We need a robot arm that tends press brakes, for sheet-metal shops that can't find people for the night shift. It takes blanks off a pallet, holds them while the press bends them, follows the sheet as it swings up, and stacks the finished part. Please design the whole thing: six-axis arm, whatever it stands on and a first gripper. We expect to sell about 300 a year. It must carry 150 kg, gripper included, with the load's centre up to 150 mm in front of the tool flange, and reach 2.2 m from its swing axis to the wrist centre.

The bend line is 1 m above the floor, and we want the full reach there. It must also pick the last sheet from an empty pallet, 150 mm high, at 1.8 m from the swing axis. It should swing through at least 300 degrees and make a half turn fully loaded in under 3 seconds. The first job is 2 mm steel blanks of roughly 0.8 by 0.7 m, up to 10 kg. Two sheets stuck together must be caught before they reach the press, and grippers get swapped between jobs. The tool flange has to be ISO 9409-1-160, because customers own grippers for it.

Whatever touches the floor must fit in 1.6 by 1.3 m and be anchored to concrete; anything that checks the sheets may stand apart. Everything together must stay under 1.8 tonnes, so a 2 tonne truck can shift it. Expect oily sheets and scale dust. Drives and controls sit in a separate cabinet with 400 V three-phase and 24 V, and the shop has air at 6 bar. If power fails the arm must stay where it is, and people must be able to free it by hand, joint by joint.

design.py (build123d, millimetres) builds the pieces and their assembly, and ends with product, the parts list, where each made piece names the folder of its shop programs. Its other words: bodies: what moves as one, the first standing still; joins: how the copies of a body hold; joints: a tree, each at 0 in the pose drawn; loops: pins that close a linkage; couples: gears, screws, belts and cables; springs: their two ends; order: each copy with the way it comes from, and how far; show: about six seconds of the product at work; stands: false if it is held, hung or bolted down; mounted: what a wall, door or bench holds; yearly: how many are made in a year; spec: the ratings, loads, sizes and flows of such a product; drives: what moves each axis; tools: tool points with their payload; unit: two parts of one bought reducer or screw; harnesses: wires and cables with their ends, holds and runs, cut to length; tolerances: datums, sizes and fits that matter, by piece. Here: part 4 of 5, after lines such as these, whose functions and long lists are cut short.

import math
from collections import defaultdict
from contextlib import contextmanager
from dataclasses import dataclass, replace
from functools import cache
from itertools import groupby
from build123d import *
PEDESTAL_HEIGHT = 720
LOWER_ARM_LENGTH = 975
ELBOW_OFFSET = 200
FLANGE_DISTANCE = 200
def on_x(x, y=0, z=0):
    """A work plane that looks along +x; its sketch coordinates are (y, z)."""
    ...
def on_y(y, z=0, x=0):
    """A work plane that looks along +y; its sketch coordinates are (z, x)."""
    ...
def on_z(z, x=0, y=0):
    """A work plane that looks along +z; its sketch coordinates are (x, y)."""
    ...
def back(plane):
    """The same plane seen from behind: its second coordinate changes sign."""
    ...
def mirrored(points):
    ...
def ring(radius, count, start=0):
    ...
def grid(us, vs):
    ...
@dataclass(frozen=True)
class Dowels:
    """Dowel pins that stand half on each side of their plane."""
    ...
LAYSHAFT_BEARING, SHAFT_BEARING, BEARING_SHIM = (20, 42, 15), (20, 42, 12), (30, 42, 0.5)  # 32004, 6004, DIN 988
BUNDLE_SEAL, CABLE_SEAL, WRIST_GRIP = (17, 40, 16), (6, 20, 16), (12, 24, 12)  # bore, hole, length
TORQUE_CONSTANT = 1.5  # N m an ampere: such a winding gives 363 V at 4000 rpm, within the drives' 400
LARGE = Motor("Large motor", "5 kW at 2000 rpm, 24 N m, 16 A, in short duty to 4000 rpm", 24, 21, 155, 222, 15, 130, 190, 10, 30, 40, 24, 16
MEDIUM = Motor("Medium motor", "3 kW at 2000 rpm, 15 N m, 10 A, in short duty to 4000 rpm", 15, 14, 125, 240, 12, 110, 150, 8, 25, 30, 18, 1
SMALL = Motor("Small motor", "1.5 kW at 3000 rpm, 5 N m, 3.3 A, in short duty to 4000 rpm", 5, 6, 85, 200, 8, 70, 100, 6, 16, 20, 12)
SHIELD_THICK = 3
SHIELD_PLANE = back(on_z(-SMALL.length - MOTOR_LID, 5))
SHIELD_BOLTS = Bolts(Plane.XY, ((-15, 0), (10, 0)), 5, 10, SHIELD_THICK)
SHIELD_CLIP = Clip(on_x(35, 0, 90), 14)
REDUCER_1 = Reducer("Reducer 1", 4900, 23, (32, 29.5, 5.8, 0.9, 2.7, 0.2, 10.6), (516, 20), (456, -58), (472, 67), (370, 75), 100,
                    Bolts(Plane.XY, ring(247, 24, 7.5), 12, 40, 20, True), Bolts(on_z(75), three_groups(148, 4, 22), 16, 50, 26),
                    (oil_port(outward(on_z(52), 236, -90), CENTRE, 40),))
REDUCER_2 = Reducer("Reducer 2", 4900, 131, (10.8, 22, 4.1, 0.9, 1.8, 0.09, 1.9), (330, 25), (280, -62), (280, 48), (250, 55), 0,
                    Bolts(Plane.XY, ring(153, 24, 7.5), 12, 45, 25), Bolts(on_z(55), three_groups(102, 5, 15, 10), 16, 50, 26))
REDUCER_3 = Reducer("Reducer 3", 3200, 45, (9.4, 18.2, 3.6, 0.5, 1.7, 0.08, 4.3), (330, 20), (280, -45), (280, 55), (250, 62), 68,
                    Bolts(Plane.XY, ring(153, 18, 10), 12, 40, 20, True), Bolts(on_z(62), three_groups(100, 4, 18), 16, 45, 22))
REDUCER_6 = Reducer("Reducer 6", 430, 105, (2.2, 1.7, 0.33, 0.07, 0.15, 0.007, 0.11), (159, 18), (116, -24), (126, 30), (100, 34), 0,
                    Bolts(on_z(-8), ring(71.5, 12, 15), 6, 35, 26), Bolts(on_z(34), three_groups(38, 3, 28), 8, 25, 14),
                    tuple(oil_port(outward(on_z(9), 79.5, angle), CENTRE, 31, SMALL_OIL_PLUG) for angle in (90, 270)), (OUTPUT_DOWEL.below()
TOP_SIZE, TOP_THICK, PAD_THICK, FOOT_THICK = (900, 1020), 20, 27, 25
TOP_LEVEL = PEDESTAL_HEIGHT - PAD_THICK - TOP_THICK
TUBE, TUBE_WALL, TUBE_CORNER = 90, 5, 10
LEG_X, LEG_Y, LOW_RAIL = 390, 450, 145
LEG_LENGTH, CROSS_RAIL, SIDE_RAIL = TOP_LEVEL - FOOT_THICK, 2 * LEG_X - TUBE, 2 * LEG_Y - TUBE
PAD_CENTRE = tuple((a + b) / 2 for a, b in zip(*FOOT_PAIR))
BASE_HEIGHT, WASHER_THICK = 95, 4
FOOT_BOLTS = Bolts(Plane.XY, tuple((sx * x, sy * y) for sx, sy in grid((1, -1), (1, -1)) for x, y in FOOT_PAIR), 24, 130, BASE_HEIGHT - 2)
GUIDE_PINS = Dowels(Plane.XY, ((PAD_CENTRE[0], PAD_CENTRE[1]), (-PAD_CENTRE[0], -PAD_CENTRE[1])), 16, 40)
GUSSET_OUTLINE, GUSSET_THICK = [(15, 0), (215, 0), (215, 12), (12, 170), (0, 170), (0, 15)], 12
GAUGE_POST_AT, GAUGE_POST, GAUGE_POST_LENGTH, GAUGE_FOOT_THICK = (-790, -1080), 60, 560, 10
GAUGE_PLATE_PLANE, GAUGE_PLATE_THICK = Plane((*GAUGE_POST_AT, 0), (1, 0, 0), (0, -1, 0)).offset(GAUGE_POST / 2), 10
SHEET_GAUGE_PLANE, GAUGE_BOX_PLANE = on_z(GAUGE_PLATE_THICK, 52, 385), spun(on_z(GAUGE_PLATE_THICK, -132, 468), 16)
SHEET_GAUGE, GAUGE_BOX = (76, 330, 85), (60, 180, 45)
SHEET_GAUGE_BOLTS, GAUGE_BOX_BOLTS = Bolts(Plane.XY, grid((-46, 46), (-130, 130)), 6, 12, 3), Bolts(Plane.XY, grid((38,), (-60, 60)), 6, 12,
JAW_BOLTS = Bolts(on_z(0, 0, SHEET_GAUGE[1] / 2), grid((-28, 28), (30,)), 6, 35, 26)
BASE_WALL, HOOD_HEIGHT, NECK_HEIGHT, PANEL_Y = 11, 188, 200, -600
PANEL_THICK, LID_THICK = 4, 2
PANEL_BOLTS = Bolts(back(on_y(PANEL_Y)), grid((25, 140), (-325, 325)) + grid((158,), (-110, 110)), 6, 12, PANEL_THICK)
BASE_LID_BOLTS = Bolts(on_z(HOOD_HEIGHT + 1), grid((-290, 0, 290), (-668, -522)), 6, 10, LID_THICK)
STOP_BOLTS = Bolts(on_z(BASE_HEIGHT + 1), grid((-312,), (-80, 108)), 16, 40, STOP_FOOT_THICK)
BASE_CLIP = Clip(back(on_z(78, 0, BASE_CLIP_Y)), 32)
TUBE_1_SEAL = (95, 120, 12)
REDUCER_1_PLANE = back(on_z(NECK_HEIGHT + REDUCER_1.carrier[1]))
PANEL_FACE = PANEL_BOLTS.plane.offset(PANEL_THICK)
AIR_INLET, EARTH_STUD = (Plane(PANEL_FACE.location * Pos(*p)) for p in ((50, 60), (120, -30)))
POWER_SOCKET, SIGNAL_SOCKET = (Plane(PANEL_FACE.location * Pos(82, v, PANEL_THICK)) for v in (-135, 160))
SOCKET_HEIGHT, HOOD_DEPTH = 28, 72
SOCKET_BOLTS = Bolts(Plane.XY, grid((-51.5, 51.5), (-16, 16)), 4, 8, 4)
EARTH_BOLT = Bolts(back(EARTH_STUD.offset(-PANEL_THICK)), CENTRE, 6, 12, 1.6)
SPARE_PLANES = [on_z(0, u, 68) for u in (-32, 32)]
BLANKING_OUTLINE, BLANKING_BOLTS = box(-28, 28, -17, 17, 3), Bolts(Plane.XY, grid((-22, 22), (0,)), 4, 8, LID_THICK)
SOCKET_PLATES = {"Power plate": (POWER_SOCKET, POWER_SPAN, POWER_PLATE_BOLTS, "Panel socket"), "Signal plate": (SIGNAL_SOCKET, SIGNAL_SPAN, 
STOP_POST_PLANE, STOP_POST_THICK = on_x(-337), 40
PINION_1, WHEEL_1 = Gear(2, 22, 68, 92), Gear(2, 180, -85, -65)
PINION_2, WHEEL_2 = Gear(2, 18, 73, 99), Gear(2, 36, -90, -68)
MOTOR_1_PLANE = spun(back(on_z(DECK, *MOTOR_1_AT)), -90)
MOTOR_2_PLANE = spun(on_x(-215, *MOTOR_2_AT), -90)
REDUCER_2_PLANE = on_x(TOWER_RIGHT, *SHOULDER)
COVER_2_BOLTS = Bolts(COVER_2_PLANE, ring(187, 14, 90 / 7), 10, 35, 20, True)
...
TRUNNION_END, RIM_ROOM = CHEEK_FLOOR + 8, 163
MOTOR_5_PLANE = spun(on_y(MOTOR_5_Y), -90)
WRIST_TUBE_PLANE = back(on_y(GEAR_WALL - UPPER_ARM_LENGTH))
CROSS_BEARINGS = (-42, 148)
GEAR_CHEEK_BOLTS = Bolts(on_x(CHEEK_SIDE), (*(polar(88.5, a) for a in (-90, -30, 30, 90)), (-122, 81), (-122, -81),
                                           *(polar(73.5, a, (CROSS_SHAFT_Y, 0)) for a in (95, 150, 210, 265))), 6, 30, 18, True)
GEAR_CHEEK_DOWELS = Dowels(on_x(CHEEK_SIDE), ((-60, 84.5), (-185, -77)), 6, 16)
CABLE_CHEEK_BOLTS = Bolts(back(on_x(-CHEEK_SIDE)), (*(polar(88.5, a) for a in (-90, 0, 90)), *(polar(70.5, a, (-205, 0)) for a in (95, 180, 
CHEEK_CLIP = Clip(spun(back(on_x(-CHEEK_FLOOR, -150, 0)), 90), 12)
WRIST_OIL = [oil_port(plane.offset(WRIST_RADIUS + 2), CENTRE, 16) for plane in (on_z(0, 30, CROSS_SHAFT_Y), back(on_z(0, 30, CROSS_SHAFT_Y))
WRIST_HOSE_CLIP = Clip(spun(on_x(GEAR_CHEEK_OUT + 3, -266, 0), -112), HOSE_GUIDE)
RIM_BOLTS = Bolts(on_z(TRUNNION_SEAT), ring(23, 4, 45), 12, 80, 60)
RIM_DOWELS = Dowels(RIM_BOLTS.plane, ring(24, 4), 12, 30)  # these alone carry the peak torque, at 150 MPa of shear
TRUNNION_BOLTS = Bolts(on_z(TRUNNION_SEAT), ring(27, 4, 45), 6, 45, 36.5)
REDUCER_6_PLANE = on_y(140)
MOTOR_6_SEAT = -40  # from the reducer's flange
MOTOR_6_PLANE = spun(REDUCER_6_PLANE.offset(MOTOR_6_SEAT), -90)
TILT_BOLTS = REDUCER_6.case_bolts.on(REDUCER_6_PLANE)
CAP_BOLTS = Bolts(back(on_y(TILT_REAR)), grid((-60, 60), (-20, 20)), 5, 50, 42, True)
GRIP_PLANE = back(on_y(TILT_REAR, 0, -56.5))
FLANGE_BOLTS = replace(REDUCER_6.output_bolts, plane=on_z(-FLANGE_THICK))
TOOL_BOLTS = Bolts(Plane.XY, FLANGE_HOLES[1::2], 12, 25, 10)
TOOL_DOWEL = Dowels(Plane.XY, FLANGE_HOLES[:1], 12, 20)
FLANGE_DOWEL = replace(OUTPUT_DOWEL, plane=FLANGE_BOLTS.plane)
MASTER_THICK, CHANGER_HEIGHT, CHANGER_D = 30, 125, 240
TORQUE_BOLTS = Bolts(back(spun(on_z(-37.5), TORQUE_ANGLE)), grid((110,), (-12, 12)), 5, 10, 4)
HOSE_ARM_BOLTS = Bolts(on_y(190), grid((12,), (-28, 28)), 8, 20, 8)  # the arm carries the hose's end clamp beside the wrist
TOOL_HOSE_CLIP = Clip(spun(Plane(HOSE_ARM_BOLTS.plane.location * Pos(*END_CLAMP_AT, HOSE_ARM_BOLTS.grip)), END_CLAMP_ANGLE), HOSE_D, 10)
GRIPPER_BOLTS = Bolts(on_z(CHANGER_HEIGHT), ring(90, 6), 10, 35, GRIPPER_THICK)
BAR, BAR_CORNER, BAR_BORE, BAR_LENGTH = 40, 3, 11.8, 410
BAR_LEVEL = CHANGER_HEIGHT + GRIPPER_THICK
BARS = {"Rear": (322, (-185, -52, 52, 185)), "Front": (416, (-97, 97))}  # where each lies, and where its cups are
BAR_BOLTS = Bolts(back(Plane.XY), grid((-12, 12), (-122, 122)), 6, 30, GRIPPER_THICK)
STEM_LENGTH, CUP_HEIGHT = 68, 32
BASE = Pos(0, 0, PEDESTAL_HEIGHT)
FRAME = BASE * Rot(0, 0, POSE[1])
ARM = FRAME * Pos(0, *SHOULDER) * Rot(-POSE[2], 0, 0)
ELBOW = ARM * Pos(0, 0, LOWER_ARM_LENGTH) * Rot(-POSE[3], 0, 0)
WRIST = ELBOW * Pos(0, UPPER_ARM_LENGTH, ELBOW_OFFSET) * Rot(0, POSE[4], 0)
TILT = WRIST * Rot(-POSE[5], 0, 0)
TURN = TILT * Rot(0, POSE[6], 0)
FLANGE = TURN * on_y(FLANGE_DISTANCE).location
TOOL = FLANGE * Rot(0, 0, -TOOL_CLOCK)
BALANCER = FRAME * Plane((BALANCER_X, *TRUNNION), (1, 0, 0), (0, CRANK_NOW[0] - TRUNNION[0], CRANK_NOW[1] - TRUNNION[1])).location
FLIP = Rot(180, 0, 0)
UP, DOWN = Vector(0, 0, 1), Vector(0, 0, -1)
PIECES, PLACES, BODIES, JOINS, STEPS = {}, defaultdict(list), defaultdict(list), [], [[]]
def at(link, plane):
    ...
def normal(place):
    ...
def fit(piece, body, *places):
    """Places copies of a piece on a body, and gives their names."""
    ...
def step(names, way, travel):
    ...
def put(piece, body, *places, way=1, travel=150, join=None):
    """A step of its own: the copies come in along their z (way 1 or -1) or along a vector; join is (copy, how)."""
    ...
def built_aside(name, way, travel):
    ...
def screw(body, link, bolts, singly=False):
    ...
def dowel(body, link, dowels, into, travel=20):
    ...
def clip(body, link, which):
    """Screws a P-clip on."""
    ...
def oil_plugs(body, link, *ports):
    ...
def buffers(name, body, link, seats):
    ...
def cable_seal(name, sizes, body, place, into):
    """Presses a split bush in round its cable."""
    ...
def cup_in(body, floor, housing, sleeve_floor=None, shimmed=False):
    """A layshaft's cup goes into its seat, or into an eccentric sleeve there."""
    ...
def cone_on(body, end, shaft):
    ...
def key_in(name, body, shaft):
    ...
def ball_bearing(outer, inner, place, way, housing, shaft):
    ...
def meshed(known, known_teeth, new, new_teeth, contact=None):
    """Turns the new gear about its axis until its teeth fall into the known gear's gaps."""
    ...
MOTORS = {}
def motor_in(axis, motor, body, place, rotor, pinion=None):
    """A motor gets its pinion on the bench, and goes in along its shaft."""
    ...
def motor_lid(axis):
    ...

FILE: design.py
def reducer_in(unit, case_body, case, carrier_body, carrier, input_body, sun):
    name = unit.name
    parts = fit(f"{name} case", case_body, case) + fit(f"{name} carrier", carrier_body, carrier) + fit(f"{name} input", input_body, sun)
    parts += fit(f"{name} bearing", case_body, *[case * Pos(0, 0, unit.level(share)) for share in (0.34, 0.81)])
    parts += fit(f"{name} seal", case_body, case * Pos(0, 0, unit.body[1]) * FLIP)
    parts += fit(f"{name} O-ring", case_body, case) + (fit(f"{name} face O-ring", carrier_body, carrier) if unit.bore else [])
    parts += fit(f"{name} disc", carrier_body, *[carrier * Pos(0, 0, unit.level(share)) for share in (0.49, 0.63)])
    parts += fit(f"{name} crankshaft", carrier_body, *[carrier * Pos(*p) for p in ring(unit.crank_radius, 3, 60)])
    step(parts, normal(case), 120)


# ---- Pedestal, MIG welded
CORNERS = grid((-1, 1), (-1, 1))
with built_aside("pedestal", UP, 50):
    top = put("Pedestal top", "base", Pos(0, 0, TOP_LEVEL))
    legs = put("Pedestal leg", "base", *[Pos(sx * LEG_X, sy * LEG_Y, FOOT_THICK) * Rot(0, 0, 90 + 90 * sx) for sx, sy in CORNERS], way=-1, join=(top, "weld"))
    for level in (TOP_LEVEL - TUBE / 2, LOW_RAIL):
        cross = put("Pedestal cross rail", "base", *[Pos(-CROSS_RAIL / 2, sy * LEG_Y, level) * Rot(0, 90, 0) for sy in (-1, 1)], way=DOWN, travel=level + TUBE)
        sides = put("Pedestal side rail", "base", *[Pos(sx * LEG_X, -SIDE_RAIL / 2, level) * Rot(-90, 0, 90) for sx in (-1, 1)], way=DOWN, travel=level + TUBE)
        JOINS += [[rail, leg, "weld"] for k, leg in enumerate(legs) for rail in (cross[k % 2], sides[k // 2])]
    feet = put("Pedestal foot", "base", *[Rot(0, 0, angle) * Pos(LEG_X, 0) for angle in (180, 0)], way=-1)
    for k, (sx, sy) in enumerate(CORNERS):
        corner = Plane((sx * (LEG_X + TUBE / 2), sy * LEG_Y, FOOT_THICK), (sx, 0, 0), (0, -sx, 0))
        gusset = put("Pedestal gusset", "base", corner.offset(-GUSSET_THICK / 2).location, way=corner.x_dir, travel=300, join=(legs[k], "weld"))
        JOINS += [[gusset, feet[k // 2], "weld"], [legs[k], feet[k // 2], "weld"]]
        place = Pos(sx * PAD_CENTRE[0], sy * PAD_CENTRE[1], PEDESTAL_HEIGHT - PAD_THICK) * Rot(0, 0, 90 - 90 * sx)
        put("Pedestal guide pad" if sx == sy else "Pedestal pad", "base", place, join=(top, "weld"))
    for k, point in enumerate(sorted(GUIDE_PINS.points), 1):
        dowel("base", BASE, replace(GUIDE_PINS, points=(point,)), f"Pedestal guide pad-{k}", travel=30)
with built_aside("gauge stand", UP, 50):
    gauge_foot = put("Gauge foot", "base", Pos(*GAUGE_POST_AT))
    post = put("Gauge post", "base", Pos(*GAUGE_POST_AT, GAUGE_FOOT_THICK), join=(gauge_foot, "weld"))
    put("Gauge plate", "base", GAUGE_PLATE_PLANE.location, join=(post, "weld"))
SHEET_GAUGE_PLACE, GAUGE_BOX_PLACE = (at(GAUGE_PLATE_PLANE.location, plane) for plane in (SHEET_GAUGE_PLANE, GAUGE_BOX_PLANE))
step(fit("Sheet gauge", "base", SHEET_GAUGE_PLACE) + fit("Gauge jaws", "base", SHEET_GAUGE_PLACE), GAUGE_PLATE_PLANE.z_dir, 50)

screw("base", SHEET_GAUGE_PLACE, SHEET_GAUGE_BOLTS)
screw("base", SHEET_GAUGE_PLACE, JAW_BOLTS)
put("Gauge box", "base", GAUGE_BOX_PLACE)
screw("base", GAUGE_BOX_PLACE, GAUGE_BOX_BOLTS)

# ---- Axis 1, built upside down
SUN_1 = at(FRAME, REDUCER_1_PLANE)
with built_aside("swing unit", UP, 100):
    put("Frame", "frame", FRAME)
    reducer_in(REDUCER_1, "frame", SUN_1, "base", at(BASE, REDUCER_1_PLANE), "input 1", SUN_1)
    screw("frame", SUN_1, REDUCER_1.case_bolts)
    with built_aside("base with seal", DOWN, 100):
        put("Base", "base", BASE)
        put("Swing seal", "base", BASE * Pos(0, 0, NECK_HEIGHT - TUBE_1_SEAL[2]), join=("Base-1", "press"))
    screw("base", at(BASE, REDUCER_1_PLANE), REDUCER_1.output_bolts)
for point in FOOT_BOLTS.points:
    put("Foot washer", "base", BASE * Pos(*point, FOOT_BOLTS.grip), travel=20)
    put("Foot bolt", "base", BASE * Pos(*point, FOOT_BOLTS.grip + WASHER_THICK), travel=150)
with built_aside("swing stop", Vector(-1, 0, 0), 150):
    put("Stop foot", "base", BASE)
    put("Stop post", "base", at(BASE, STOP_POST_PLANE), way=UP, join=("Stop foot-1", "weld"))
screw("base", BASE, STOP_BOLTS)
put("Cable tube", "frame", FRAME, travel=400)
screw("frame", FRAME, TUBE_1_BOLTS)
oil_plugs("frame", FRAME, FRAME_OIL, FRAME_OIL_LEVEL)
oil_plugs("frame", SUN_1, *REDUCER_1.ports)
for bolts in (LIFT_BOLTS, TOWER_BOLT, CALIBRATION_BOLT):
    screw("frame", FRAME, bolts)

# ---- Axis 2
SUN_2 = at(FRAME, REDUCER_2_PLANE)
reducer_in(REDUCER_2, "frame", SUN_2, "lower arm", at(ARM, HUB_2_PLANE), "input 2", SUN_2)
screw("frame", SUN_2, REDUCER_2.case_bolts)
buffers("Shoulder buffer", "frame", FRAME, STOPS_2)
dowel("frame", FRAME, COVER_2_DOWELS, "Frame-1")
put("Shoulder cover", "frame", FRAME, way=-normal(SUN_2))
screw("frame", FRAME, COVER_2_BOLTS)
oil_plugs("frame", FRAME, COVER_2_OIL)
with built_aside("lower arm with pin", normal(SUN_2), 60):
    put("Lower arm", "lower arm", ARM)
    put("Pivot pin", "lower arm", at(ARM, CRANK_PLANE), join=("Lower arm-1", "press"))
    put("Elbow seal", "lower arm", at(ARM, back(ARM_BOLTS_3.plane.offset(TUBE_3_SEAL[2]))), join=("Lower arm-1", "press"))
    buffers("Elbow buffer", "lower arm", ARM, STOPS_3)
    put("Calibration cover", "lower arm", ARM, way=normal(at(ARM, GAUGE_BOLT.plane)))
    screw("lower arm", ARM, GAUGE_BOLT)
screw("lower arm", ARM, ARM_BOLTS_2)
for axis, plane, sun, wheel, gear, name in ((1, MOTOR_1_PLANE, SUN_1, WHEEL_1, PINION_1, "Swing pinion"), (2, MOTOR_2_PLANE, SUN_2, WHEEL_2, PINION_2, "Shoulder pinion")):
    motor_in(axis, LARGE, "frame", at(FRAME, plane), meshed(sun, wheel.teeth, at(FRAME, plane), gear.teeth), name)

# ---- Axes 3 and 4
SUN_3 = at(ELBOW, REDUCER_3_PLANE)
TUBE_PLACE = at(WRIST, WRIST_TUBE_PLANE)
LAYSHAFT_PLACE = meshed(TUBE_PLACE, WHEEL_4B.teeth, at(ELBOW, LAYSHAFT_PLANE), PINION_4B.teeth)
REARWARD = normal(TUBE_PLACE)
with built_aside("upper arm", -normal(SUN_3), 80):
    put("Arm housing", "arm housing", ELBOW)
    put("Elbow sleeve", "arm housing", at(ELBOW, SLEEVE_SEAT), travel=120, join=("Arm housing-1", "press"))
    reducer_in(REDUCER_3, "arm housing", SUN_3, "lower arm", at(ARM, HUB_3_PLANE), "input 3", SUN_3)
    screw("arm housing", SUN_3, REDUCER_3.case_bolts)
    put("Front tube bearing cup", "arm housing", at(ELBOW, on_axis_4(FRONT_BEARING_Y)), join=("Arm housing-1", "press"))
    put("Rear tube bearing cup", "arm housing", TUBE_PLACE, join=("Arm housing-1", "press"))
    put("Front tube bearing cone", "arm tube", at(ELBOW, on_axis_4(FRONT_BEARING_Y)), join=("Arm tube-1", "press"))
    put("Front tube seal", "arm housing", at(ELBOW, back(on_axis_4(BARREL_FRONT))), way=-1, join=("Arm housing-1", "press"))
    put("Arm tube", "arm tube", TUBE_PLACE, way=-1, travel=460)
    put("Rear tube bearing cone", "arm tube", TUBE_PLACE, travel=160, join=("Arm tube-1", "press"))
    key_in("Tube key", "arm tube", TUBE_PLACE)
    cup_in("arm housing", at(ELBOW, LAYSHAFT_PLANE.offset(LAYSHAFT_ENDS[0])), "Arm housing-1", at(ELBOW, SLEEVE_4_PLANE.offset(LAYSHAFT_ENDS[0])))
    with built_aside("roll layshaft", REARWARD, 100):
        put("Roll layshaft", "roll layshaft", LAYSHAFT_PLACE)
        put("Roll layshaft wheel", "roll layshaft", LAYSHAFT_PLACE, way=-1, join=("Roll layshaft-1", "press"))
        cone_on("roll layshaft", LAYSHAFT_PLACE * Pos(0, 0, LAYSHAFT_ENDS[0]), "Roll layshaft-1")
    put("Tube wheel", "arm tube", TUBE_PLACE, join=("Arm tube-1", "press"))
    put("Tube nut", "arm tube", TUBE_PLACE * Pos(0, 0, WHEEL_4B.end))
    cone_on("roll layshaft", LAYSHAFT_PLACE * Pos(0, 0, LAYSHAFT_ENDS[1]) * FLIP, "Roll layshaft-1")
    dowel("arm housing", ELBOW, GEAR_COVER_DOWELS, "Arm housing-1")
    with built_aside("gear cover", REARWARD, 150):
        put("Gear cover", "arm housing", ELBOW)
        floor = Pos(0, 0, LAYSHAFT_ENDS[1] + BEARING_SHIM[2]) * FLIP
        cup_in("arm housing", at(ELBOW, LAYSHAFT_PLANE) * floor, "Gear cover-1", at(ELBOW, SLEEVE_4_PLANE) * floor, shimmed=True)
    screw("arm housing", ELBOW, GEAR_COVER_BOLTS)
    put("Rear tube seal", "arm housing", at(ELBOW, on_axis_4(GEAR_COVER_FACE)), way=-1, join=("Gear cover-1", "press"))
    oil_plugs("arm housing", ELBOW, GEAR_COVER_OIL)
    oil_plugs("arm housing", ELBOW, HOUSING_OIL, ANVIL_PORT)
    put("Plug bracket", "arm housing", at(ELBOW, PLUG_PLANE), travel=20)
    screw("arm housing", at(ELBOW, PLUG_PLANE), PLUG_BOLTS)
    put("Junction hood", "arm housing", at(ELBOW, JUNCTION_BOLTS.plane), travel=30)
    screw("arm housing", ELBOW, JUNCTION_BOLTS)
screw("lower arm", ARM, ARM_BOLTS_3)
for axis, plane, sun, wheel, gear, name in ((3, MOTOR_3_PLANE, SUN_3, WHEEL_3, PINION_3, "Elbow pinion"), (4, MOTOR_4_PLANE, LAYSHAFT_PLACE, WHEEL_4A, PINION_4, "Roll pinion")):
    motor_in(axis, MEDIUM, "arm housing", at(ELBOW, plane), meshed(sun, wheel.teeth, at(ELBOW, plane), gear.teeth), name)

# ---- Axes 5 and 6: the wrist is an exchangeable unit
RIM_PLACE, SUN_6 = at(TILT, on_x(0)), at(TILT, REDUCER_6_PLANE)
BEND_PLACE = meshed(RIM_PLACE, RIM_5.teeth, at(WRIST, on_x(0, BEND_SHAFT_Y)), PINION_5C.teeth)
MIDDLE_PLACE = meshed(BEND_PLACE, WHEEL_5B.teeth, at(WRIST, on_x(0, MIDDLE_SHAFT_Y)), PINION_5B.teeth)
CROSS_PLACE = meshed(MIDDLE_PLACE, WHEEL_5A.teeth, at(WRIST, on_x(0, CROSS_SHAFT_Y)), PINION_5A.teeth)
BEVEL_CONTACT = (WRIST * Pos(BEVEL[0] * BEVEL[1] / 2, CROSS_SHAFT_Y - BEVEL[0] * BEVEL[2] / 2)).position
RIGHTWARD = normal(RIM_PLACE)
dowel("arm tube", TUBE_PLACE, Dowels(back(WRIST_DOWELS.plane), mirrored(WRIST_DOWELS.points)), "Arm tube-1")
with built_aside("wrist", -REARWARD, 290):
    put("Wrist fork", "arm tube", WRIST)
    buffers("Buffer", "arm tube", WRIST, BUFFER_HOLES)
    for plane in (on_x(0), back(on_x(0))):
        seat = at(WRIST, plane.offset(CHEEK_FLOOR - TILT_BEARING[2]))
        put("Tilt seal", "arm tube", seat * Pos(0, 0, -TILT_SEAL[2] - 0.5), join=("Wrist fork-1", "press"))
        put("Tilt bearing cup", "arm tube", seat, join=("Wrist fork-1", "press"))
    inner, outer = Pos(0, 0, BEND_ENDS[0]), Pos(0, 0, BEND_ENDS[1]) * FLIP
    cup_in("arm tube", BEND_PLACE * inner, "Wrist fork-1", at(WRIST, SLEEVE_5_PLANE) * inner)
    cup_in("arm tube", MIDDLE_PLACE * inner, "Wrist fork-1")
    with built_aside("bend layshaft", RIGHTWARD, 80):
        put("Bend layshaft", "bend layshaft", BEND_PLACE)
        cone_on("bend layshaft", BEND_PLACE * inner, "Bend layshaft-1")
    with built_aside("tilt unit", normal(SUN_6), 260):
        put("Motor adapter", "tilt housing", SUN_6)
        motor_in(6, SMALL, "tilt housing", at(TILT, MOTOR_6_PLANE), at(TILT, MOTOR_6_PLANE))
        put("Tilt housing", "tilt housing", TILT, way=-normal(SUN_6), travel=260)
        with built_aside("reducer 6", normal(SUN_6), 120):
            reducer_in(REDUCER_6, "tilt housing", SUN_6, "tool", at(TURN, REDUCER_6_PLANE), "rotor 6", at(TILT, MOTOR_6_PLANE.offset(-MOTOR_6_SEAT)))
            dowel("tool", FLANGE, FLANGE_DOWEL, "Reducer 6 carrier-1")
        JOINS.append(["Reducer 6 input-1", MOTORS[6]["rotor"], "glue"])
        screw("tilt housing", TILT, TILT_BOLTS)
        oil_plugs("tilt housing", SUN_6, *REDUCER_6.ports)
        # The wrist's harness starts here, at motor 6; its tail is threaded on as the wrist grows
        tilt_hold = cable_seal("Cable grip", WRIST_GRIP, "tilt housing", at(TILT, GRIP_PLANE), "Tilt housing-1")
        motor_lid(6)
        put("Tilt cap", "tilt housing", TILT, way=-normal(SUN_6))
        screw("tilt housing", TILT, CAP_BOLTS)
    dowel("tilt housing", RIM_PLACE, RIM_DOWELS, "Tilt housing-1", travel=80)
    put("Preload shim", "tilt housing", RIM_PLACE * FLIP)
    for name, place, bolts in (("Rim gear", RIM_PLACE, RIM_BOLTS), ("Hollow trunnion", RIM_PLACE * FLIP, TRUNNION_BOLTS)):
        with built_aside(f"{name.lower()} with cone", normal(place), 150):
            trunnion = put(name, "tilt housing", place)
            put("Tilt bearing cone", "tilt housing", place * Pos(0, 0, CHEEK_FLOOR - TILT_BEARING[2]), way=-1, travel=50, join=(trunnion, "press"))
        screw("tilt housing", place, bolts)
    put("Trunnion seal", "arm tube", at(WRIST, on_x(0.5 - TRUNNION_END)), way=-1, travel=40, join=("Wrist fork-1", "press"))
    with built_aside("cross shaft", RIGHTWARD, 220):
        put("Cross shaft", "cross shaft", CROSS_PLACE)
        key_in("Bevel key", "cross shaft", CROSS_PLACE)
        put("Bevel wheel", "cross shaft", CROSS_PLACE * FLIP, join=("Cross shaft-1", "press"))
        ball_bearing("arm tube", "cross shaft", CROSS_PLACE * Pos(0, 0, CROSS_BEARINGS[0]), -1, "Wrist fork-1", "Cross shaft-1")
    with built_aside("middle shaft", RIGHTWARD, 90):
        put("Middle shaft", "middle shaft", MIDDLE_PLACE)
        put("Middle shaft wheel", "middle shaft", MIDDLE_PLACE, way=-1, join=("Middle shaft-1", "press"))
        cone_on("middle shaft", MIDDLE_PLACE * inner, "Middle shaft-1")
    # This wheel cannot pass the outer cones, and no anvil reaches the shafts: all three go on warmed to 110 C
    put("Bend layshaft wheel", "bend layshaft", BEND_PLACE, join=("Bend layshaft-1", "press"))
    cone_on("bend layshaft", BEND_PLACE * outer, "Bend layshaft-1")
    cone_on("middle shaft", MIDDLE_PLACE * outer, "Middle shaft-1")
    dowel("arm tube", WRIST, GEAR_CHEEK_DOWELS, "Wrist fork-1")
    with built_aside("wrist cover", RIGHTWARD, 60):
        put("Wrist gear cover", "arm tube", WRIST)
        floor = outer * Pos(0, 0, -BEARING_SHIM[2])
        cup_in("arm tube", BEND_PLACE * floor, "Wrist gear cover-1", at(WRIST, SLEEVE_5_PLANE) * floor, shimmed=True)
        cup_in("arm tube", MIDDLE_PLACE * floor, "Wrist gear cover-1", shimmed=True)
        put("Bearing shim", "arm tube", CROSS_PLACE * Pos(0, 0, CROSS_BEARINGS[1] + SHAFT_BEARING[2]), way=-1, travel=30)  # it sets the bevel pair's play
        ball_bearing("arm tube", "cross shaft", CROSS_PLACE * Pos(0, 0, CROSS_BEARINGS[1]), -1, "Wrist gear cover-1", "Cross shaft-1")
    screw("arm tube", WRIST, GEAR_CHEEK_BOLTS)
    oil_plugs("arm tube", WRIST, *WRIST_OIL)
    motor_in(5, SMALL, "arm tube", at(WRIST, MOTOR_5_PLANE), meshed(CROSS_PLACE * FLIP, BEVEL[2], at(WRIST, MOTOR_5_PLANE), BEVEL[1], BEVEL_CONTACT), "Bevel pinion")
    motor_lid(5)
    SHIELD_PLACE = at(MOTORS[5]["place"], SHIELD_PLANE)
    put("Heat shield", "arm tube", SHIELD_PLACE, travel=20)
    screw("arm tube", SHIELD_PLACE, SHIELD_BOLTS)
    shield_hold = clip("arm tube", SHIELD_PLACE, SHIELD_CLIP)
    put("Nut", "arm tube", at(SHIELD_PLACE, back(SHIELD_CLIP.bolts.plane.offset(-SHIELD_THICK))), travel=15)
    cheek_hold = clip("arm tube", WRIST, CHEEK_CLIP)
    put("Torque link", "swivel", TOOL, travel=30)
    put("Tool flange", "tool", FLANGE)
    screw("tool", FLANGE, FLANGE_BOLTS)
screw("arm tube", TUBE_PLACE, WRIST_BOLTS, singly=True)

# ---- Balancer: its springs are squeezed in a press while the rod is bolted in. To pin the eye, the cap comes off, and a jack hooked on the drum's pads pushes the tail in
PISTON_PLACE, EYE_PLACE = BALANCER * Pos(0, 0, PISTON_FACE), BALANCER * Pos(0, 0, ROD_REACH)
with built_aside("rod eye", normal(SUN_2), 60):
    put("Rod eye", "balancer rod", EYE_PLACE)
    put("Pivot bush", "balancer rod", at(EYE_PLACE, EYE_PLANE), join=("Rod eye-1", "press"))
    put("Rod stud", "balancer rod", EYE_PLACE * Pos(0, 0, 35 - EYE_LENGTH), way=-1)
put("Pin cap", "lower arm", at(at(ARM, CRANK_PLANE), PIN_BOLT.plane), travel=20)
screw("lower arm", at(ARM, CRANK_PLANE), PIN_BOLT)
with built_aside("balancer", -normal(BALANCER), 700):
    put("Balancer housing", "balancer", BALANCER)
    put("Pivot bush", "balancer", BALANCER * Pos(0, 0, NOSE - WIPER[2] - 1 - BUSH_LENGTH), travel=60, join=("Balancer housing-1", "press"))
    put("Rod wiper", "balancer", BALANCER * Pos(0, 0, NOSE - WIPER[2]), travel=20, join=("Balancer housing-1", "press"))
    dowel("balancer", BALANCER, Dowels(back(DRUM_DOWELS.plane), mirrored(DRUM_DOWELS.points)), "Balancer housing-1")
    put("Outer spring", "balancer", PISTON_PLACE, way=-1, travel=400)
    put("Inner spring", "balancer", PISTON_PLACE * Pos(0, 0, SPRING_STEP), way=-1, travel=520)
    put("Piston rod", "balancer rod", PISTON_PLACE, travel=600)
    put("Piston", "balancer rod", PISTON_PLACE, way=-1)
    screw("balancer rod", PISTON_PLACE, PISTON_BOLT)
    put("Balancer drum", "balancer", BALANCER, way=-1, travel=400)
    screw("balancer", BALANCER, DRUM_BOLTS, singly=True)
    for plane, block in zip(TRUNNION_PLANES, BLOCK_PLANES[::-1]):
        pin = at(BALANCER, plane)
        put("Pivot pin", "balancer", pin, join=("Balancer housing-1", "press"))
        seat = put("Trunnion block", "frame", at(FRAME, block), way=normal(pin))
        put("Pivot bush", "frame", pin * Pos(0, 0, 0.2), join=(seat, "press"))
        put("Pin cap", "balancer", at(pin, PIN_BOLT.plane))
        screw("balancer", pin, PIN_BOLT)
    with built_aside("rod guide", -normal(BALANCER), 200):
        put("Rod guide", "balancer", BALANCER)
        put("Tail bush", "balancer", BALANCER * Pos(0, 0, GUIDE_MOUTH - TAIL_BUSH[2] - 0.5), travel=50, join=("Rod guide-1", "press"))
    screw("balancer", BALANCER, GUIDE_BOLTS)
    put("Guide cap", "balancer", BALANCER, way=-1, travel=20)
    screw("balancer", BALANCER, GUIDE_CAP_BOLTS)
for block in BLOCK_PLANES:
    screw("frame", at(FRAME, block), BLOCK_BOLTS)

# ---- Boards and valve box
for name, size, plane in (("Measuring board", MEASURING_BOARD, MEASURING_PLANE), ("Brake release board", BRAKE_BOARD, BRAKE_PLANE)):
    put("Board standoff", "frame", *[at(FRAME, plane) * Pos(*p, -STANDOFF) for p in board_bolts(size).points], travel=90)
    put(name, "frame", at(FRAME, plane), travel=90)
    screw("frame", FRAME, board_bolts(size, plane))
put("Battery", "frame", at(FRAME, BATTERY_BOLTS.plane), travel=90)
screw("frame", FRAME, BATTERY_BOLTS)
put("Harness stay", "frame", FRAME, way=normal(SUN_2), travel=220)
screw("frame", FRAME, ARM_STAY_BOLTS)
BRACKET_PLACE = at(ARM, VALVE_BOX_PLANE)
BOX_PLACE = BRACKET_PLACE * Pos(0, 0, BRACKET_SHEET)
ISLAND_PLACE = at(BRACKET_PLACE, VALVE_BOLTS.plane.offset(BOX_SHEET))
with built_aside("valve box", normal(BOX_PLACE), 150):
    put("Valve box bracket", "lower arm", BOX_PLACE * FLIP)
    put("Valve box", "lower arm", BOX_PLACE)
    put("Lid post", "lower arm", *[BOX_PLACE * Pos(*p, BOX_SHEET) for p in LID_POSTS], travel=170)
    put("Valve island", "lower arm", ISLAND_PLACE, travel=170)
    screw("lower arm", BRACKET_PLACE, VALVE_BOLTS)
    for plane in (on_z(BOX_SHEET, *VALVE_INLET), BOX_OUTLET):
        put("Grommet", "lower arm", at(BOX_PLACE, plane), travel=20, join=("Valve box-1", "snap"))
screw("lower arm", BRACKET_PLACE, VALVE_BOX_BOLTS)

# ---- Tool changer and gripper
dowel("tool", FLANGE, TOOL_DOWEL, "Tool flange-1")
step(fit("Changer master", "tool", TOOL) + fit("Swivel housing", "swivel", TOOL), normal(TOOL), 100)
screw("swivel", TOOL, TORQUE_BOLTS)
screw("tool", TOOL, TOOL_BOLTS)
put("Hose arm", "swivel", TOOL, way=normal(at(TOOL, HOSE_ARM_BOLTS.plane)), travel=20)
screw("swivel", TOOL, HOSE_ARM_BOLTS)
BAR_ENDS = {}
with built_aside("gripper", normal(TOOL), 60):
    put("Gripper plate", "tool", TOOL)
    put("Changer tool side", "tool", TOOL, way=-1)
    screw("tool", TOOL, GRIPPER_BOLTS)
    for side, (x, cups) in BARS.items():
        bar = TOOL * Pos(x, 0, BAR_LEVEL)
        put(f"{side} vacuum bar", "tool", bar)
        screw("tool", bar, BAR_BOLTS)
        put("Cup stem", "tool", *[bar * Pos(0, y, BAR) for y in cups], travel=20)
        for y in cups:
            cup = step([fit(part, "tool", bar * Pos(0, y, BAR + STEM_LENGTH))[0] for part in ("Suction cup", "Cup fitting")], normal(bar), 20)
            JOINS.append([*cup, "press"])
        for end, plane in (("left", back(on_y(-BAR_LENGTH / 2, BAR / 2))), ("right", on_y(BAR_LENGTH / 2, BAR / 2))):
            BAR_ENDS[side, end] = put("Bar plug" if (side, end) == ("Front", "right") else "Push-in fitting", "tool", at(bar, plane), travel=20), at(bar, plane)

# ---- Once the harness is laid: clips and seals close round it, and hatch and panel are wired while they are held off
base_hold = clip("base", BASE, BASE_CLIP)
frame_hold, motor_hold, stay_hold, *wall_holds = (clip("frame", FRAME, which) for which in (FRAME_CLIP, MOTOR_CLIP, ARM_STAY_CLIP, *WALL_CLIPS))
housing_hold, web_hold = (clip("arm housing", ELBOW, which) for which in (HOUSING_CLIP, WEB_CLIP))
recess_hold = cable_seal("Bundle seal", BUNDLE_SEAL, "frame", at(FRAME, BUNDLE_ENTRY), "Frame-1")  # the bundle is potted where it passes
entry_holds = [cable_seal("Cable seal", CABLE_SEAL, "frame", at(FRAME, plane), "Frame-1") for plane in CABLE_ENTRIES]
with built_aside("arm hatch", normal(at(ARM, HATCH_PLANE)), 110):
    put("Arm hatch", "lower arm", ARM)
    put("Earth washer", "lower arm", at(ARM, ARM_EARTH_BOLT.plane), travel=20)
    arm_earth_screw = screw("lower arm", ARM, ARM_EARTH_BOLT)
    put("Clip post", "lower arm", at(ARM, HATCH_POST_HOLE.plane), travel=20)
    arm_hold = clip("lower arm", ARM, ARM_CLIP)
screw("lower arm", ARM, HATCH_BOLTS)
with built_aside("connector panel", normal(at(BASE, PANEL_FACE)), 150):
    put("Connector panel", "base", BASE)
    for name, (plane, _, bolts, socket) in SOCKET_PLATES.items():
        for piece, screws in ((name, bolts), (socket, SOCKET_BOLTS)):
            put(piece, "base", at(BASE, plane))
            screw("base", at(BASE, plane), screws)
    for plane in SPARE_PLANES:
        put("Blanking plate", "base", at(at(BASE, SIGNAL_SOCKET), plane))
        screw("base", at(at(BASE, SIGNAL_SOCKET), plane), BLANKING_BOLTS)
    put("Air bulkhead", "base", at(BASE, AIR_INLET))
    put("Bulkhead nut", "base", at(BASE, back(AIR_INLET.offset(-PANEL_THICK))))
    put("Earth washer", "base", at(BASE, EARTH_BOLT.plane))
    earth_screw = screw("base", BASE, EARTH_BOLT)
    put("Nut", "base", at(BASE, EARTH_STUD), travel=15)
screw("base", BASE, PANEL_BOLTS)

# ---- Covers and dress pack
for axis in (1, 2, 3, 4):
    motor_lid(axis)
BUTTON_PLACES = [at(FRAME, BUTTON_HOLES.plane) * Pos(*p) for p in BUTTON_HOLES.points]
with built_aside("board cover", normal(SUN_2), 40):
    put("Board cover", "frame", FRAME)
    put("Brake button", "frame", *BUTTON_PLACES, travel=30)
    put("Button nut", "frame", *[place * Pos(0, 0, -PANEL_THICK) * FLIP for place in BUTTON_PLACES], travel=30)
screw("frame", FRAME, RECESS_BOLTS)
for name, body, link, bolts in (("Base lid", "base", BASE, BASE_LID_BOLTS), ("Elbow cover", "lower arm", ARM, HUB_3_BOLTS),
                                ("Cable dome", "arm housing", ELBOW, DOME_BOLTS), ("Wrist cable cover", "arm tube", WRIST, CABLE_CHEEK_BOLTS)):
    put(name, body, link, way=normal(at(link, bolts.plane)), travel=30)
    screw(body, link, bolts)
elbow_hose_hold, housing_hose_hold, wrist_hose_hold, tool_hose_hold = (clip(*where) for where in (
    ("lower arm", ARM, ELBOW_HOSE_CLIP), ("arm housing", ELBOW, HOUSING_HOSE_CLIP), ("arm tube", WRIST, WRIST_HOSE_CLIP), ("swivel", TOOL, TOOL_HOSE_CLIP)))
put("Valve box lid", "lower arm", BOX_PLACE * Pos(0, 0, BOX_DEPTH + BOX_SHEET) * FLIP, way=-1, travel=40)

screw("lower arm", BOX_PLACE, BOX_LID_BOLTS)
for name, plane in (("Cable hood", POWER_SOCKET), ("Signal hood", SIGNAL_SOCKET)):
    put(name, "base", at(BASE, plane.offset(SOCKET_HEIGHT)), travel=60)
put("Blank", "tool", TOOL * Pos(0, 0, BAR_LEVEL + BAR + STEM_LENGTH + CUP_HEIGHT), travel=20)


# ================================================================ Wiring, inside
# The cabinet, which is left out, holds the mains switch, a fuse for each rail, the rectifier, the six drives and the stop circuit,
# whose two contactors, in series, break the drives' supply and the brakes' coil current. Protective earth reaches each motor, the connector panel and the lower arm.
#   Drives 1 to 6, 400 V at 16, 16, 10, 10, 3.3 and 3.3 A, and 2.2 times that for seconds: power socket pins 1 to 24 (1 to 8 are 40 A contacts),
#     and one screened, sheathed cable to each motor; those of motors 5 and 6 part at the wrist's plugs on the arm housing.
#   Brakes, 24 V 4.5 A: RELEASE, from the contactors, on power socket pin 25 feeds the six coils through the brake release board, which has no switch of its own.
#     HAND, on pin 26, feeds the six buttons in the board cover; it is dead until the cabinet's mode switch is turned to hand release, which locks the drives out.
#   Logic, 24 V 0.3 A, and the RS-422 link: signal socket pins 1 to 6 to the measuring board, which reads six resolvers and thermistors;
#     with the cabinet off, it wakes twice a second on a 7.2 V battery to keep the turn counters. Each screen is crimped in with a GND core of its cable.
#   Tooling, 24 V 0.3 A, and air at 6 bar: signal socket pins 9 to 16 and the bulkhead to the valve island, thence by the dress hose to the tool changer.
MOTOR_AMPS = {motor: round(motor.torque / TORQUE_CONSTANT, 1) for motor in (LARGE, MEDIUM, SMALL)}
MOTOR_CORES = {LARGE: 4, MEDIUM: 1.5, SMALL: 0.5}  # mm2
BRAKE_AMPS = {LARGE: 1, MEDIUM: 0.75, SMALL: 0.5}
HOSE, SENSOR_CABLE = {"kind": "black PU hose", "d": 8}, {"kind": "sensor cable", "d": 5, "amps": 0.2}
PHASES = {"U": "brown", "V": "black", "W": "grey", "PE": "green-yellow"}
COLOURS = ("white", "brown", "green", "yellow", "grey", "pink", "blue", "red")
LINK_NETS = ("+24V", "GND", "TXP", "TXN", "RXP", "RXN")
BRAKE_SUPPLY_NETS = ("RELEASE", "HAND", "0VB", "0VB")
VALVE_NETS = ("+24VT", "0VT", "SUCK", "BLOW", "UNLOCK", "VACUUM_OK", "LOCKED", "UNLOCKED")


def resolver_nets(axis):
    return f"EXC{1 + (axis > 3)}", "GND", f"SIN{axis}P", f"SIN{axis}N", f"COS{axis}P", f"COS{axis}N", f"PTC{axis}", "GND"


def board_plug(axis):
    """Both boards take axes 1 to 3 on J2 and 4 to 6 on J3: the plug, and the axis's place in it."""
    return f"J{2 + (axis > 3)}", (axis - 1) % 3


def resolver_pins(axis):
    return [4 * board_plug(axis)[1] + k // 2 + 12 * (k % 2) + 1 for k in range(8)]


def brake_pins(axis):
    return {board_plug(axis)[1] + 1: f"BRAKE{axis}", board_plug(axis)[1] + 4: "0VB"}


def button_pins(axis):
    return {axis: "HAND", axis + 6: f"BRAKE{axis}"}


def spots(link, *points):
    return [(link * Pos(*p)).position for p in points]


def breakout(link, point, along):
    return {"at": spots(link, point)[0], "along": (spots(link, along)[0] - link.position).normalized()}


def port(copy, by, place, u=0, v=0, **more):
    """An end that leaves along the place's z."""
    return {"on": copy, "by": by, "at": spots(place, (u, v))[0], "out": normal(place), "row": Plane(place).x_dir, **more}


def contacts(copy, plane, numbers):
    """The back of a panel socket's insert: eight rows of four contacts."""
    place = at(BASE, back(plane.offset(-8)))
    return port(copy, "ferrule", place, pins={str(n): spots(place, (8 * ((n - 1) // 4) - 28, 7 * ((n - 1) % 4) - 10.5))[0] for n in numbers})


def cable(kind, start, end, nets, amps, colours=COLOURS):
    """start and end are each an end's name and its pins."""
    return {"kind": kind, "from": start[0], "to": end[0],
            "cores": [[net, str(a), str(b), colour, 0 if net == "PE" else amps] for net, a, b, colour in zip(nets, start[1], end[1], colours)]}


def hose(start, end):
    return {**HOSE, "from": start, "to": end}


def beyond(hold, distance):
    return {"at": hold["at"] + distance * hold["along"], "along": hold["along"]}


def threaded(guide):
    return [beyond(guide, distance)["at"] for distance in (-30, 30)]


def run(start, length, end, *points, **more):
    return {"via": [start, length, *points, end], **more}


ENDS = {
    "power": contacts("Panel socket-1", POWER_SOCKET, range(1, 30)), "signal": contacts("Signal socket-1", SIGNAL_SOCKET, (*range(1, 7), *range(9, 17))),
    "air": port("Air bulkhead-1", "fitting", at(BASE, back(AIR_INLET.offset(-22)))),
    "earth": {"on": earth_screw, "by": "ring M6", "at": at(BASE, EARTH_BOLT.plane).position, "out": DOWN, "row": EARTH_BOLT.plane.z_dir},
    "arm earth": {"on": arm_earth_screw, "by": "ring M6", "at": at(ARM, ARM_EARTH_BOLT.plane).position,
                  "out": Plane(at(ARM, ARM_EARTH_BOLT.plane)).x_dir, "row": normal(at(ARM, ARM_EARTH_BOLT.plane))},
    **{f"wrist {line}": port("Plug bracket-1", by, at(at(ELBOW, PLUG_PLANE), back(plane)), mates=f"Wrist.{line} plug") for line, (plane, _, by) in WRIST_SOCKETS.items()},
    "valve air": port("Valve island-1", "fitting", at(ISLAND_PLACE, on_y(40, 30, 48))), "valve plug": port("Valve island-1", "M12 8", at(ISLAND_PLACE, on_y(40, 30, 25))),
    **{f"{short} {ref}": {"board": f"{name}-1", "ref": ref, "keyed": "label and coloured sleeve"}
       for short, name in (("meter", "Measuring board"), ("brake", "Brake release board")) for ref in ("J1", "J2", "J3")},
}
WRIST_ENDS = {f"{line} plug": port("Plug bracket-1", by, at(at(ELBOW, PLUG_PLANE), plane), mates=f"Manipulator.wrist {line}", after="@gripper")
              for line, (plane, _, by) in WRIST_SOCKETS.items()}
HOLDS = {
    "base": base_hold, "frame": frame_hold, "motors": motor_hold, "wall 1": wall_holds[0], "wall 2": wall_holds[1], "stay": stay_hold, "arm": arm_hold,
    "housing": housing_hold, "recess": recess_hold, "entry 1": entry_holds[0], "entry 2": entry_holds[1],
    "hood": {"by": "Junction hood-1", **breakout(at(ELBOW, JUNCTION_BOLTS.plane), (0, *JUNCTION_AT), (1, 0, 0))},
    "base fork": beyond(base_hold, 35), "frame fork": beyond(frame_hold, 40), "motor fork": beyond(motor_hold, 30), "arm fork": beyond(arm_hold, -70),
    "elbow fork": beyond(housing_hold, -30), "board fork": beyond(recess_hold, -35),
}
WRIST_HOLDS = {"web": web_hold, "shield": shield_hold, "cheek": cheek_hold, "tilt": tilt_hold,
               "plug fork": breakout(ELBOW, (-262, -48, 35), (-1, -3, 0)), "wrist fork": beyond(shield_hold, -25)}
WIRES = [["PE", "power.29", "earth.1", "4 mm2 green-yellow"], ["PE", "earth.1", "arm earth.1", "4 mm2 flex green-yellow"]]
WRIST_WIRES, WRIST_CABLES = [], []
CABLES = [cable("4x0.75 orange robot cable", ("power", range(25, 29)), ("brake J1", range(1, 5)), BRAKE_SUPPLY_NETS, 4.5),
          cable("6x0.25 screened robot cable, twisted pairs", ("signal", range(1, 7)), ("meter J1", range(1, 7)), LINK_NETS, 0.3),
          cable("8x0.14 screened robot cable", ("signal", range(9, 17)), ("valve plug", range(1, 9)), VALVE_NETS, 0.3), hose("air", "valve air")]
for axis, entry in sorted(MOTORS.items()):
    motor, sockets, ref = entry["motor"], at(entry["place"], entry["motor"].sockets), board_plug(axis)[0]
    ends = WRIST_ENDS if motor is SMALL else ENDS
    fitted = {"fitted_in_place": True, **({"after": "@motor 5"} if axis == 5 else {})}
    if motor.gland:  # its power contacts are too large for the brake's wires
        ends[f"motor {axis}"] = port(entry["housing"], "Mega-Fit 2x2", sockets, -4, mm2=4, **fitted)
        ends[f"motor {axis} brake"] = port(entry["housing"], "Micro-Fit 2x1", sockets, -15, **fitted)
    else:
        ends[f"motor {axis}"] = port(entry["housing"], "Mini-Fit 2x3", sockets, -9, **fitted)
    ends[f"resolver {axis}"] = port(entry["housing"], "Micro-Fit 2x4", sockets, 10, **fitted)
    # Each station on the way to a motor: the end and the pins of its phases, its resolver and its brake
    stations = [(("power", range(4 * axis - 3, 4 * axis + 1)), (f"meter {ref}", resolver_pins(axis)), (f"brake {ref}", brake_pins(axis))),
                ((f"motor {axis}", range(1, 5)), (f"resolver {axis}", range(1, 9)), (f"motor {axis} brake", (1, 2)) if motor.gland else (f"motor {axis}", (5, 6)))]
    if motor.gland:
        HOLDS[f"gland {axis}"] = {"by": entry["housing"], **breakout(at(entry["place"], motor.gland_plane), (0, 0, 3), (0, 0, 1))}
    else:
        power, signal = (range(1 + poles * (axis - 5), 1 + poles * (axis - 4)) for poles in (6, 8))
        stations[1:1] = [((name.format("power"), power[:4]), (name.format("signal"), signal), (name.format("power"), power[4:])) for name in ("wrist {}", "{} plug")]
    for start, end, cables, wires in zip(stations[::2], stations[1::2], (CABLES, WRIST_CABLES), (WIRES, WRIST_WIRES)):
        cables += [cable(f"4x{MOTOR_CORES[motor]} screened robot cable 600 V", start[0], end[0], [phase + str(axis) * (phase != "PE") for phase in PHASES], MOTOR_AMPS[motor], PHASES.values()),
                   cable("8x0.14 screened robot cable, twisted pairs", start[1], end[1], resolver_nets(axis), 0.05)]
        wires += [[net, f"{start[2][0]}.{a}", f"{end[2][0]}.{b}", f"0.34 mm2 flex {colour}", BRAKE_AMPS[motor]]
                  for net, a, b, colour in zip(brake_pins(axis).values(), start[2][1], end[2][1], ("red", "blue"))]
SLEEVED, BRAIDED, IN_HOSE = {"cover": "orange sleeve"}, {"cover": "braid"}, {"cover": "conduit 31"}
RUNS = [
    run("power", 300, "base fork", cover="ties"), run("signal", 315, "base fork"), run("air", 255, "base fork"), run("earth", 300, "base fork"), run("base fork", 35, "base", **BRAIDED),
    run("base", 820, "frame", *spots(BASE, (0, -130, 58), (0, -30, 100), (0, 0, 190), (0, 0, 400), (30, 16, 485)), **BRAIDED), run("frame", 40, "frame fork", **BRAIDED),
    run("frame fork", 550, "motors", *spots(FRAME, (215, 150, 490), (160, 195, 462), (40, 152, 455), (-50, 148, 459), (-130, 148, 459)), **BRAIDED),
    run("motors", 30, "motor fork", **BRAIDED),
    run("motor fork", 280, "gland 1", *spots(FRAME, (-255, 152, 510), (-232, 165, 590), (-204, 142, 635)), **SLEEVED),
    run("motor fork", 410, "gland 2", *spots(FRAME, (-290, 175, 420), (-380, 260, 410), (-423, 315, 480)), **SLEEVED),
    run("frame fork", 450, "recess", *spots(FRAME, (260, 165, 505), (340, 245, 510), (412, 215, 525)), **BRAIDED), run("recess", 35, "board fork", **BRAIDED),
    run("board fork", 125, "meter J2"), run("board fork", 150, "meter J3"), run("board fork", 140, "brake J2"), run("board fork", 120, "brake J3"),
    *(run("frame fork", 755 + 15 * k, f"wall {k + 1}", *spots(FRAME, (215, 90, 555), (180, 20 - 12 * k, 590), (30, -40 - 12 * k, 690), (-20, -95 - 12 * k, 830), (-70, -158 - 14 * k, 800)))
      for k in range(2)),
    *(run(f"wall {k + 1}", length, f"entry {k + 1}", *spots(FRAME, (-78, -205 - 14 * k, 600), (-55, -300 - 10 * k, 500), (0, -315 - 10 * k, 452), (150, -270 - 10 * k, 438),
                                                            (370, -300 - 10 * k, 445), (425, -245, 500 - 22 * k))) for k, length in enumerate((940, 930))),
    run("entry 1", 155, "meter J1"), run("entry 2", 125, "brake J1"),
    run("frame fork", 555, "stay", *spots(FRAME, (300, 150, 545), (405, 240, 590), (375, 312, 665)), **BRAIDED),
    run("stay", 655, "arm", *spots(ARM, (150, 0, 0), (85, 8, 35), (62, 30, 115), (95, 52, 260)), **BRAIDED), run("arm", 70, "arm fork", **BRAIDED),
    run("arm fork", 140, "arm earth"),
    *(run("arm fork", length, end, *spots(ARM, (290, 45, 660), (400, 35, 710), (470, 35, 710), (520, 30, 670))) for length, end in ((560, "valve air"), (530, "valve plug"))),
    run("arm fork", 835, "housing", *spots(ARM, (300, 20, 720), (335, 0, 880), (305, 0, 955), (230, 0, LOWER_ARM_LENGTH), (50, 0, LOWER_ARM_LENGTH)), **BRAIDED),
    run("housing", 30, "elbow fork", **BRAIDED),
    run("elbow fork", 370, "gland 3", *spots(ELBOW, (-125, 25, -10), (-165, 85, -75), (-178, 65, -150)), **SLEEVED),
    run("elbow fork", 290, "hood", *spots(ELBOW, (-78, -40, 15), (-85, -115, 28), (-140, -155, 32)), **SLEEVED),
    run("hood", 440, "gland 4", *spots(ELBOW, (-320, -125, 30), (-310, -30, 20), (-240, 50, 45)), **SLEEVED),
    run("elbow fork", 85, "wrist power"), run("elbow fork", 105, "wrist signal"),
    *(run(f"gland {axis}", length, plug) for axis in (1, 2) for plug, length in ((f"motor {axis}", 77), (f"motor {axis} brake", 85), (f"resolver {axis}", 84))),
    *(run(f"gland {axis}", length, plug) for axis in (3, 4) for plug, length in ((f"motor {axis}", 62), (f"motor {axis} brake", 70), (f"resolver {axis}", 69))),
]
WRIST_RUNS = [
    run("power plug", 80, "plug fork"), run("signal plug", 68, "plug fork"),
    run("plug fork", 260, "web", *spots(ELBOW, (-235, -98, 18), (-165, -92, 4), (-112, -115, -12)), **BRAIDED),
    run("web", 985, "shield", *spots(ELBOW, (-104, -245, 5), (-105, -312, 85), (-75, -348, 147), (-28, -352, 181), (0, -300, ELBOW_OFFSET), (0, 60, ELBOW_OFFSET)), **BRAIDED),
    run("shield", 25, "wrist fork", **BRAIDED), run("wrist fork", 130, "motor 5"), run("wrist fork", 130, "resolver 5"),
    run("wrist fork", 492, "cheek", *spots(WRIST, (-56, -400, 0), (-62, -330, 0), (-78, -260, 0), (-112, -195, 0)), **BRAIDED),
    run("cheek", 280, "tilt", *spots(WRIST, (-135, -75, 0), (-142, -28, 0), (-115, 3, 0), (-78, 3, 0)), **BRAIDED),
    run("tilt", 80, "motor 6"), run("tilt", 80, "resolver 6"),
]
BUTTON_LEADS = {
    "name": "Brake buttons", "after": "@gripper",
    "ends": {"brake J4": {"board": "Brake release board-1", "ref": "J4"},
             **{f"button {axis}": port(f"Brake button-{axis}", "JST PH 2", place * Pos(0, 0, -BUTTON_DEPTH) * FLIP, keyed="numbered sleeve") for axis, place in enumerate(BUTTON_PLACES, 1)}},
    "runs": [run("brake J4", length, f"button {axis}", cover="twisted") for axis, length in enumerate((145, 125, 110, 110, 125, 145), 1)],
    "wires": [[net, f"brake J4.{pin}", f"button {axis}.{k}", f"AWG24 {colour}", BRAKE_AMPS[entry["motor"]]]
              for axis, entry in sorted(MOTORS.items()) for (pin, net), k, colour in zip(button_pins(axis).items(), (1, 2), ("white", "red"))],
}
MODULE_PORTS, TOOL_PORT = at(TOOL, back(on_x(-45, 160, 12))), at(TOOL, on_x(40, 155, MASTER_THICK + 25))
DRESS_LINES = {"vacuum": "fitting", "sensors": "M12 4", "lock": "fitting"}
DRESS_PACK = {
    "name": "Dress pack", "after": "Wrist cable cover-1",
    "ends": {**{f"{line} out": port("Valve island-1", by, at(ISLAND_PLACE, on_y(40, 30, 20 * k - 50))) for k, (line, by) in enumerate(DRESS_LINES.items())},
             **{f"{line} in": port("Swivel housing-1", by, MODULE_PORTS, 18 * (k - 1)) for k, (line, by) in enumerate(DRESS_LINES.items())}},
    "holds": {"elbow": elbow_hose_hold, "box fork": breakout(BOX_PLACE, (-70, 120, 50), (0, 1, 0)),
              "cuff": breakout(at(ARM, ELBOW_HOSE_CLIP.plane), (0, -35, HOSE_D / 2 + 3), (0, 1, 0)), "tool": tool_hose_hold, "tool fork": beyond(tool_hose_hold, -35)},
    "runs": [run("vacuum out", 180, "box fork"), run("sensors out", 140, "box fork"), run("lock out", 185, "box fork"),
             run("box fork", 305, "cuff", at(BOX_PLACE, BOX_OUTLET).position, **BRAIDED), run("cuff", 35, "elbow", **IN_HOSE),
             run("elbow", 3300, "tool", *spots(ARM, (470, -360, 1166), (470, -386, 1330), (350, -392, 1384)), *spots(ELBOW, (200, -330, 345), (120, -170, 375)),
                 *threaded(housing_hose_hold), *spots(ELBOW, (-225, -95, 330), (-338, -41, 220), (-295, 67, 110), (-154, 151, 50), (3, 244, 20), (107, 401, 20)),
                 *threaded(wrist_hose_hold), *spots(TOOL, (-200, 210, -330), (-260, 222, -150)), **IN_HOSE),
             run("tool", 35, "tool fork", **IN_HOSE), run("tool fork", 155, "vacuum in"), run("tool fork", 115, "sensors in"), run("tool fork", 135, "lock in")],
    "cables": [hose("vacuum out", "vacuum in"), hose("lock out", "lock in"),
               cable("4x0.25 robot cable", ("sensors out", range(1, 5)), ("sensors in", range(1, 5)), ("+24VT", "LOCKED", "0VT", "UNLOCKED"), 0.1)],
}
BAR_PORTS = {f"{side} {end}".lower(): port(copy, "fitting", place * Pos(0, 0, 20)) for (side, end), (copy, place) in BAR_ENDS.items()}


def single(name, ends, line, length, *points, **more):
    """A harness of one hose or cable between two ends."""
    start, end = ends
    return {"name": name, "ends": ends, "runs": [run(start, length, end, *points, **more)], "cables": [{**line, "from": start, "to": end}]}


def floor_duct(x, y):
    """A line is drawn only as far as the floor duct that takes it on."""
    return {"by": "open", "at": [x, y, 30], "out": UP}


def floor_cable(name, socket, plug, plane, d, amps, length, duct, *points):
    hood = port(socket, "heavy-duty", at(BASE, plane.offset(SOCKET_HEIGHT + HOOD_DEPTH + 28)), drawn=plug, keyed="other inserts and coding pins")
    return single(f"{name} floor cable", {f"{name} hood".lower(): hood, "cabinet": duct},
                  {"kind": "screened robot cable 600 V, 32 cores", "d": d, "amps": amps}, length, *points, cover="white sleeve")


HARNESSES = [
    {"name": "Manipulator", "after": "@gripper", "ends": ENDS, "holds": HOLDS, "runs": RUNS, "wires": WIRES, "cables": CABLES},
    {"name": "Wrist", "after": tilt_hold["by"], "ends": WRIST_ENDS, "holds": WRIST_HOLDS, "runs": WRIST_RUNS, "wires": WRIST_WIRES, "cables": WRIST_CABLES},
    BUTTON_LEADS,
    {"name": "Battery lead", "after": "@gripper", "runs": [run("battery", 95, "meter J4")],
     "ends": {"battery": port("Battery-1", "lead", at(at(FRAME, BATTERY_BOLTS.plane), on_z(22, 0, 30)), pitch=3), "meter J4": {"board": "Measuring board-1", "ref": "J4"}},
     "wires": [["BATTERY", "battery.1", "meter J4.1", "AWG22 red", 0.05], ["GND", "battery.2", "meter J4.2", "AWG22 black", 0.05]]},
    DRESS_PACK,
    single("Vacuum feed", {"tool side": port("Changer tool side-1", "fitting", TOOL_PORT), "rear right": BAR_PORTS["rear right"]}, HOSE, 400, *spots(TOOL, (200, 230, 100), (300, 285, 160))),
    single("Vacuum link", {end: BAR_PORTS[end] for end in ("rear left", "front left")}, HOSE, 185, *spots(TOOL, (369, -290, BAR_LEVEL + BAR / 2))),
    single("Gauge lead", {"gauge": port("Sheet gauge-1", "lead", at(SHEET_GAUGE_PLACE, back(on_x(-SHEET_GAUGE[0] / 2, -100, 40)))),
                          "gauge box": port("Gauge box-1", "M12 4", at(GAUGE_BOX_PLACE, back(on_y(-GAUGE_BOX[1] / 2, 25))))}, SENSOR_CABLE, 150),
    single("Gauge supply", {"gauge supply": port("Sheet gauge-1", "lead", at(SHEET_GAUGE_PLACE, back(on_y(-SHEET_GAUGE[1] / 2, 20, -20)))), "cabinet": floor_duct(-640, -1080)},
           SENSOR_CABLE, 255, [-700, -1110, 125]),
    single("Air supply", {"air supply": port("Air bulkhead-1", "fitting", at(BASE, AIR_INLET.offset(18))), "shop air": floor_duct(-10, -800)},
           {**HOSE, "kind": "blue PU hose"}, 870, [-50, -720, 750], [-10, -800, 600], [-10, -805, 320]),
    floor_cable("Power", "Panel socket-1", "Cable hood-1", POWER_SOCKET, 24, MOTOR_AMPS[LARGE], 900, floor_duct(50, -800), [128, -835, 765], [95, -875, 640], [55, -825, 320]),
    floor_cable("Signal", "Signal socket-1", "Signal hood-1", SIGNAL_SOCKET, 16, 0.3, 930, floor_duct(20, -800), [-125, -780, 785], [-10, -820, 720], [45, -820, 580], [25, -810, 320]),
]


# ================================================================ Joints and drives
AXES = {1: ("base", "frame", BASE, Plane.XY), 2: ("frame", "lower arm", ARM, back(on_x(0))), 3: ("lower arm", "arm housing", ELBOW, back(on_x(0))),
        4: ("arm housing", "arm tube", WRIST, on_y(0)), 5: ("arm tube", "tilt housing", TILT, back(on_x(0))), 6: ("tilt housing", "tool", TILT, on_y(FLANGE_DISTANCE))}
SHAFTS = {"input 1": ("frame", SUN_1), "input 2": ("frame", SUN_2), "input 3": ("arm housing", SUN_3), "roll layshaft": ("arm housing", LAYSHAFT_PLACE),
          "bend layshaft": ("arm tube", BEND_PLACE), "middle shaft": ("arm tube", MIDDLE_PLACE), "cross shaft": ("arm tube", CROSS_PLACE),
          **{f"rotor {axis}": (entry["body"], entry["place"]) for axis, entry in sorted(MOTORS.items())}}
# Follower, driver, ratio, and the two copies that mesh
REDUCTIONS = [("input 1", "axis 1", REDUCER_1.ratio, "Reducer 1 input", "Reducer 1 carrier"), ("input 2", "axis 2", -REDUCER_2.ratio, "Reducer 2 input", "Reducer 2 carrier"),
              ("input 3", "axis 3", REDUCER_3.ratio, "Reducer 3 input", "Reducer 3 carrier"), ("rotor 6", "axis 6", REDUCER_6.ratio, "Reducer 6 input", "Reducer 6 carrier")]
MESHES = [("rotor 1", "input 1", -WHEEL_1.teeth / PINION_1.teeth, "Swing pinion", "Reducer 1 input"),
          ("rotor 2", "input 2", -WHEEL_2.teeth / PINION_2.teeth, "Shoulder pinion", "Reducer 2 input"),
          ("rotor 3", "input 3", -WHEEL_3.teeth / PINION_3.teeth, "Elbow pinion", "Reducer 3 input"),
          ("roll layshaft", "axis 4", WHEEL_4B.teeth / PINION_4B.teeth, "Roll layshaft", "Tube wheel"),
          ("rotor 4", "roll layshaft", -WHEEL_4A.teeth / PINION_4.teeth, "Roll pinion", "Roll layshaft wheel"),
          ("bend layshaft", "axis 5", RIM_5.teeth / PINION_5C.teeth, "Bend layshaft", "Rim gear"),
          ("middle shaft", "bend layshaft", -WHEEL_5B.teeth / PINION_5B.teeth, "Middle shaft", "Bend layshaft wheel"),
          ("cross shaft", "middle shaft", -WHEEL_5A.teeth / PINION_5A.teeth, "Cross shaft", "Middle shaft wheel"),
          ("rotor 5", "cross shaft", BEVEL[2] / BEVEL[1], "Bevel pinion", "Bevel wheel")]
EFFICIENCY = {1: 0.8, 2: 0.85, 3: 0.85, 4: 0.92, 5: 0.89, 6: 0.8}
OVERLOAD = 2.2
REDUCER_TORQUE = {1: REDUCER_1.torque, 2: REDUCER_2.torque, 3: REDUCER_3.torque, 6: REDUCER_6.torque}
ARM_KG = 900
BALANCER_KG, PEDESTAL_KG, TOOLING_KG = 160, 460, 45  # estimates: the spring balancer, the pedestal with the gauge stand, and gripper with valve box
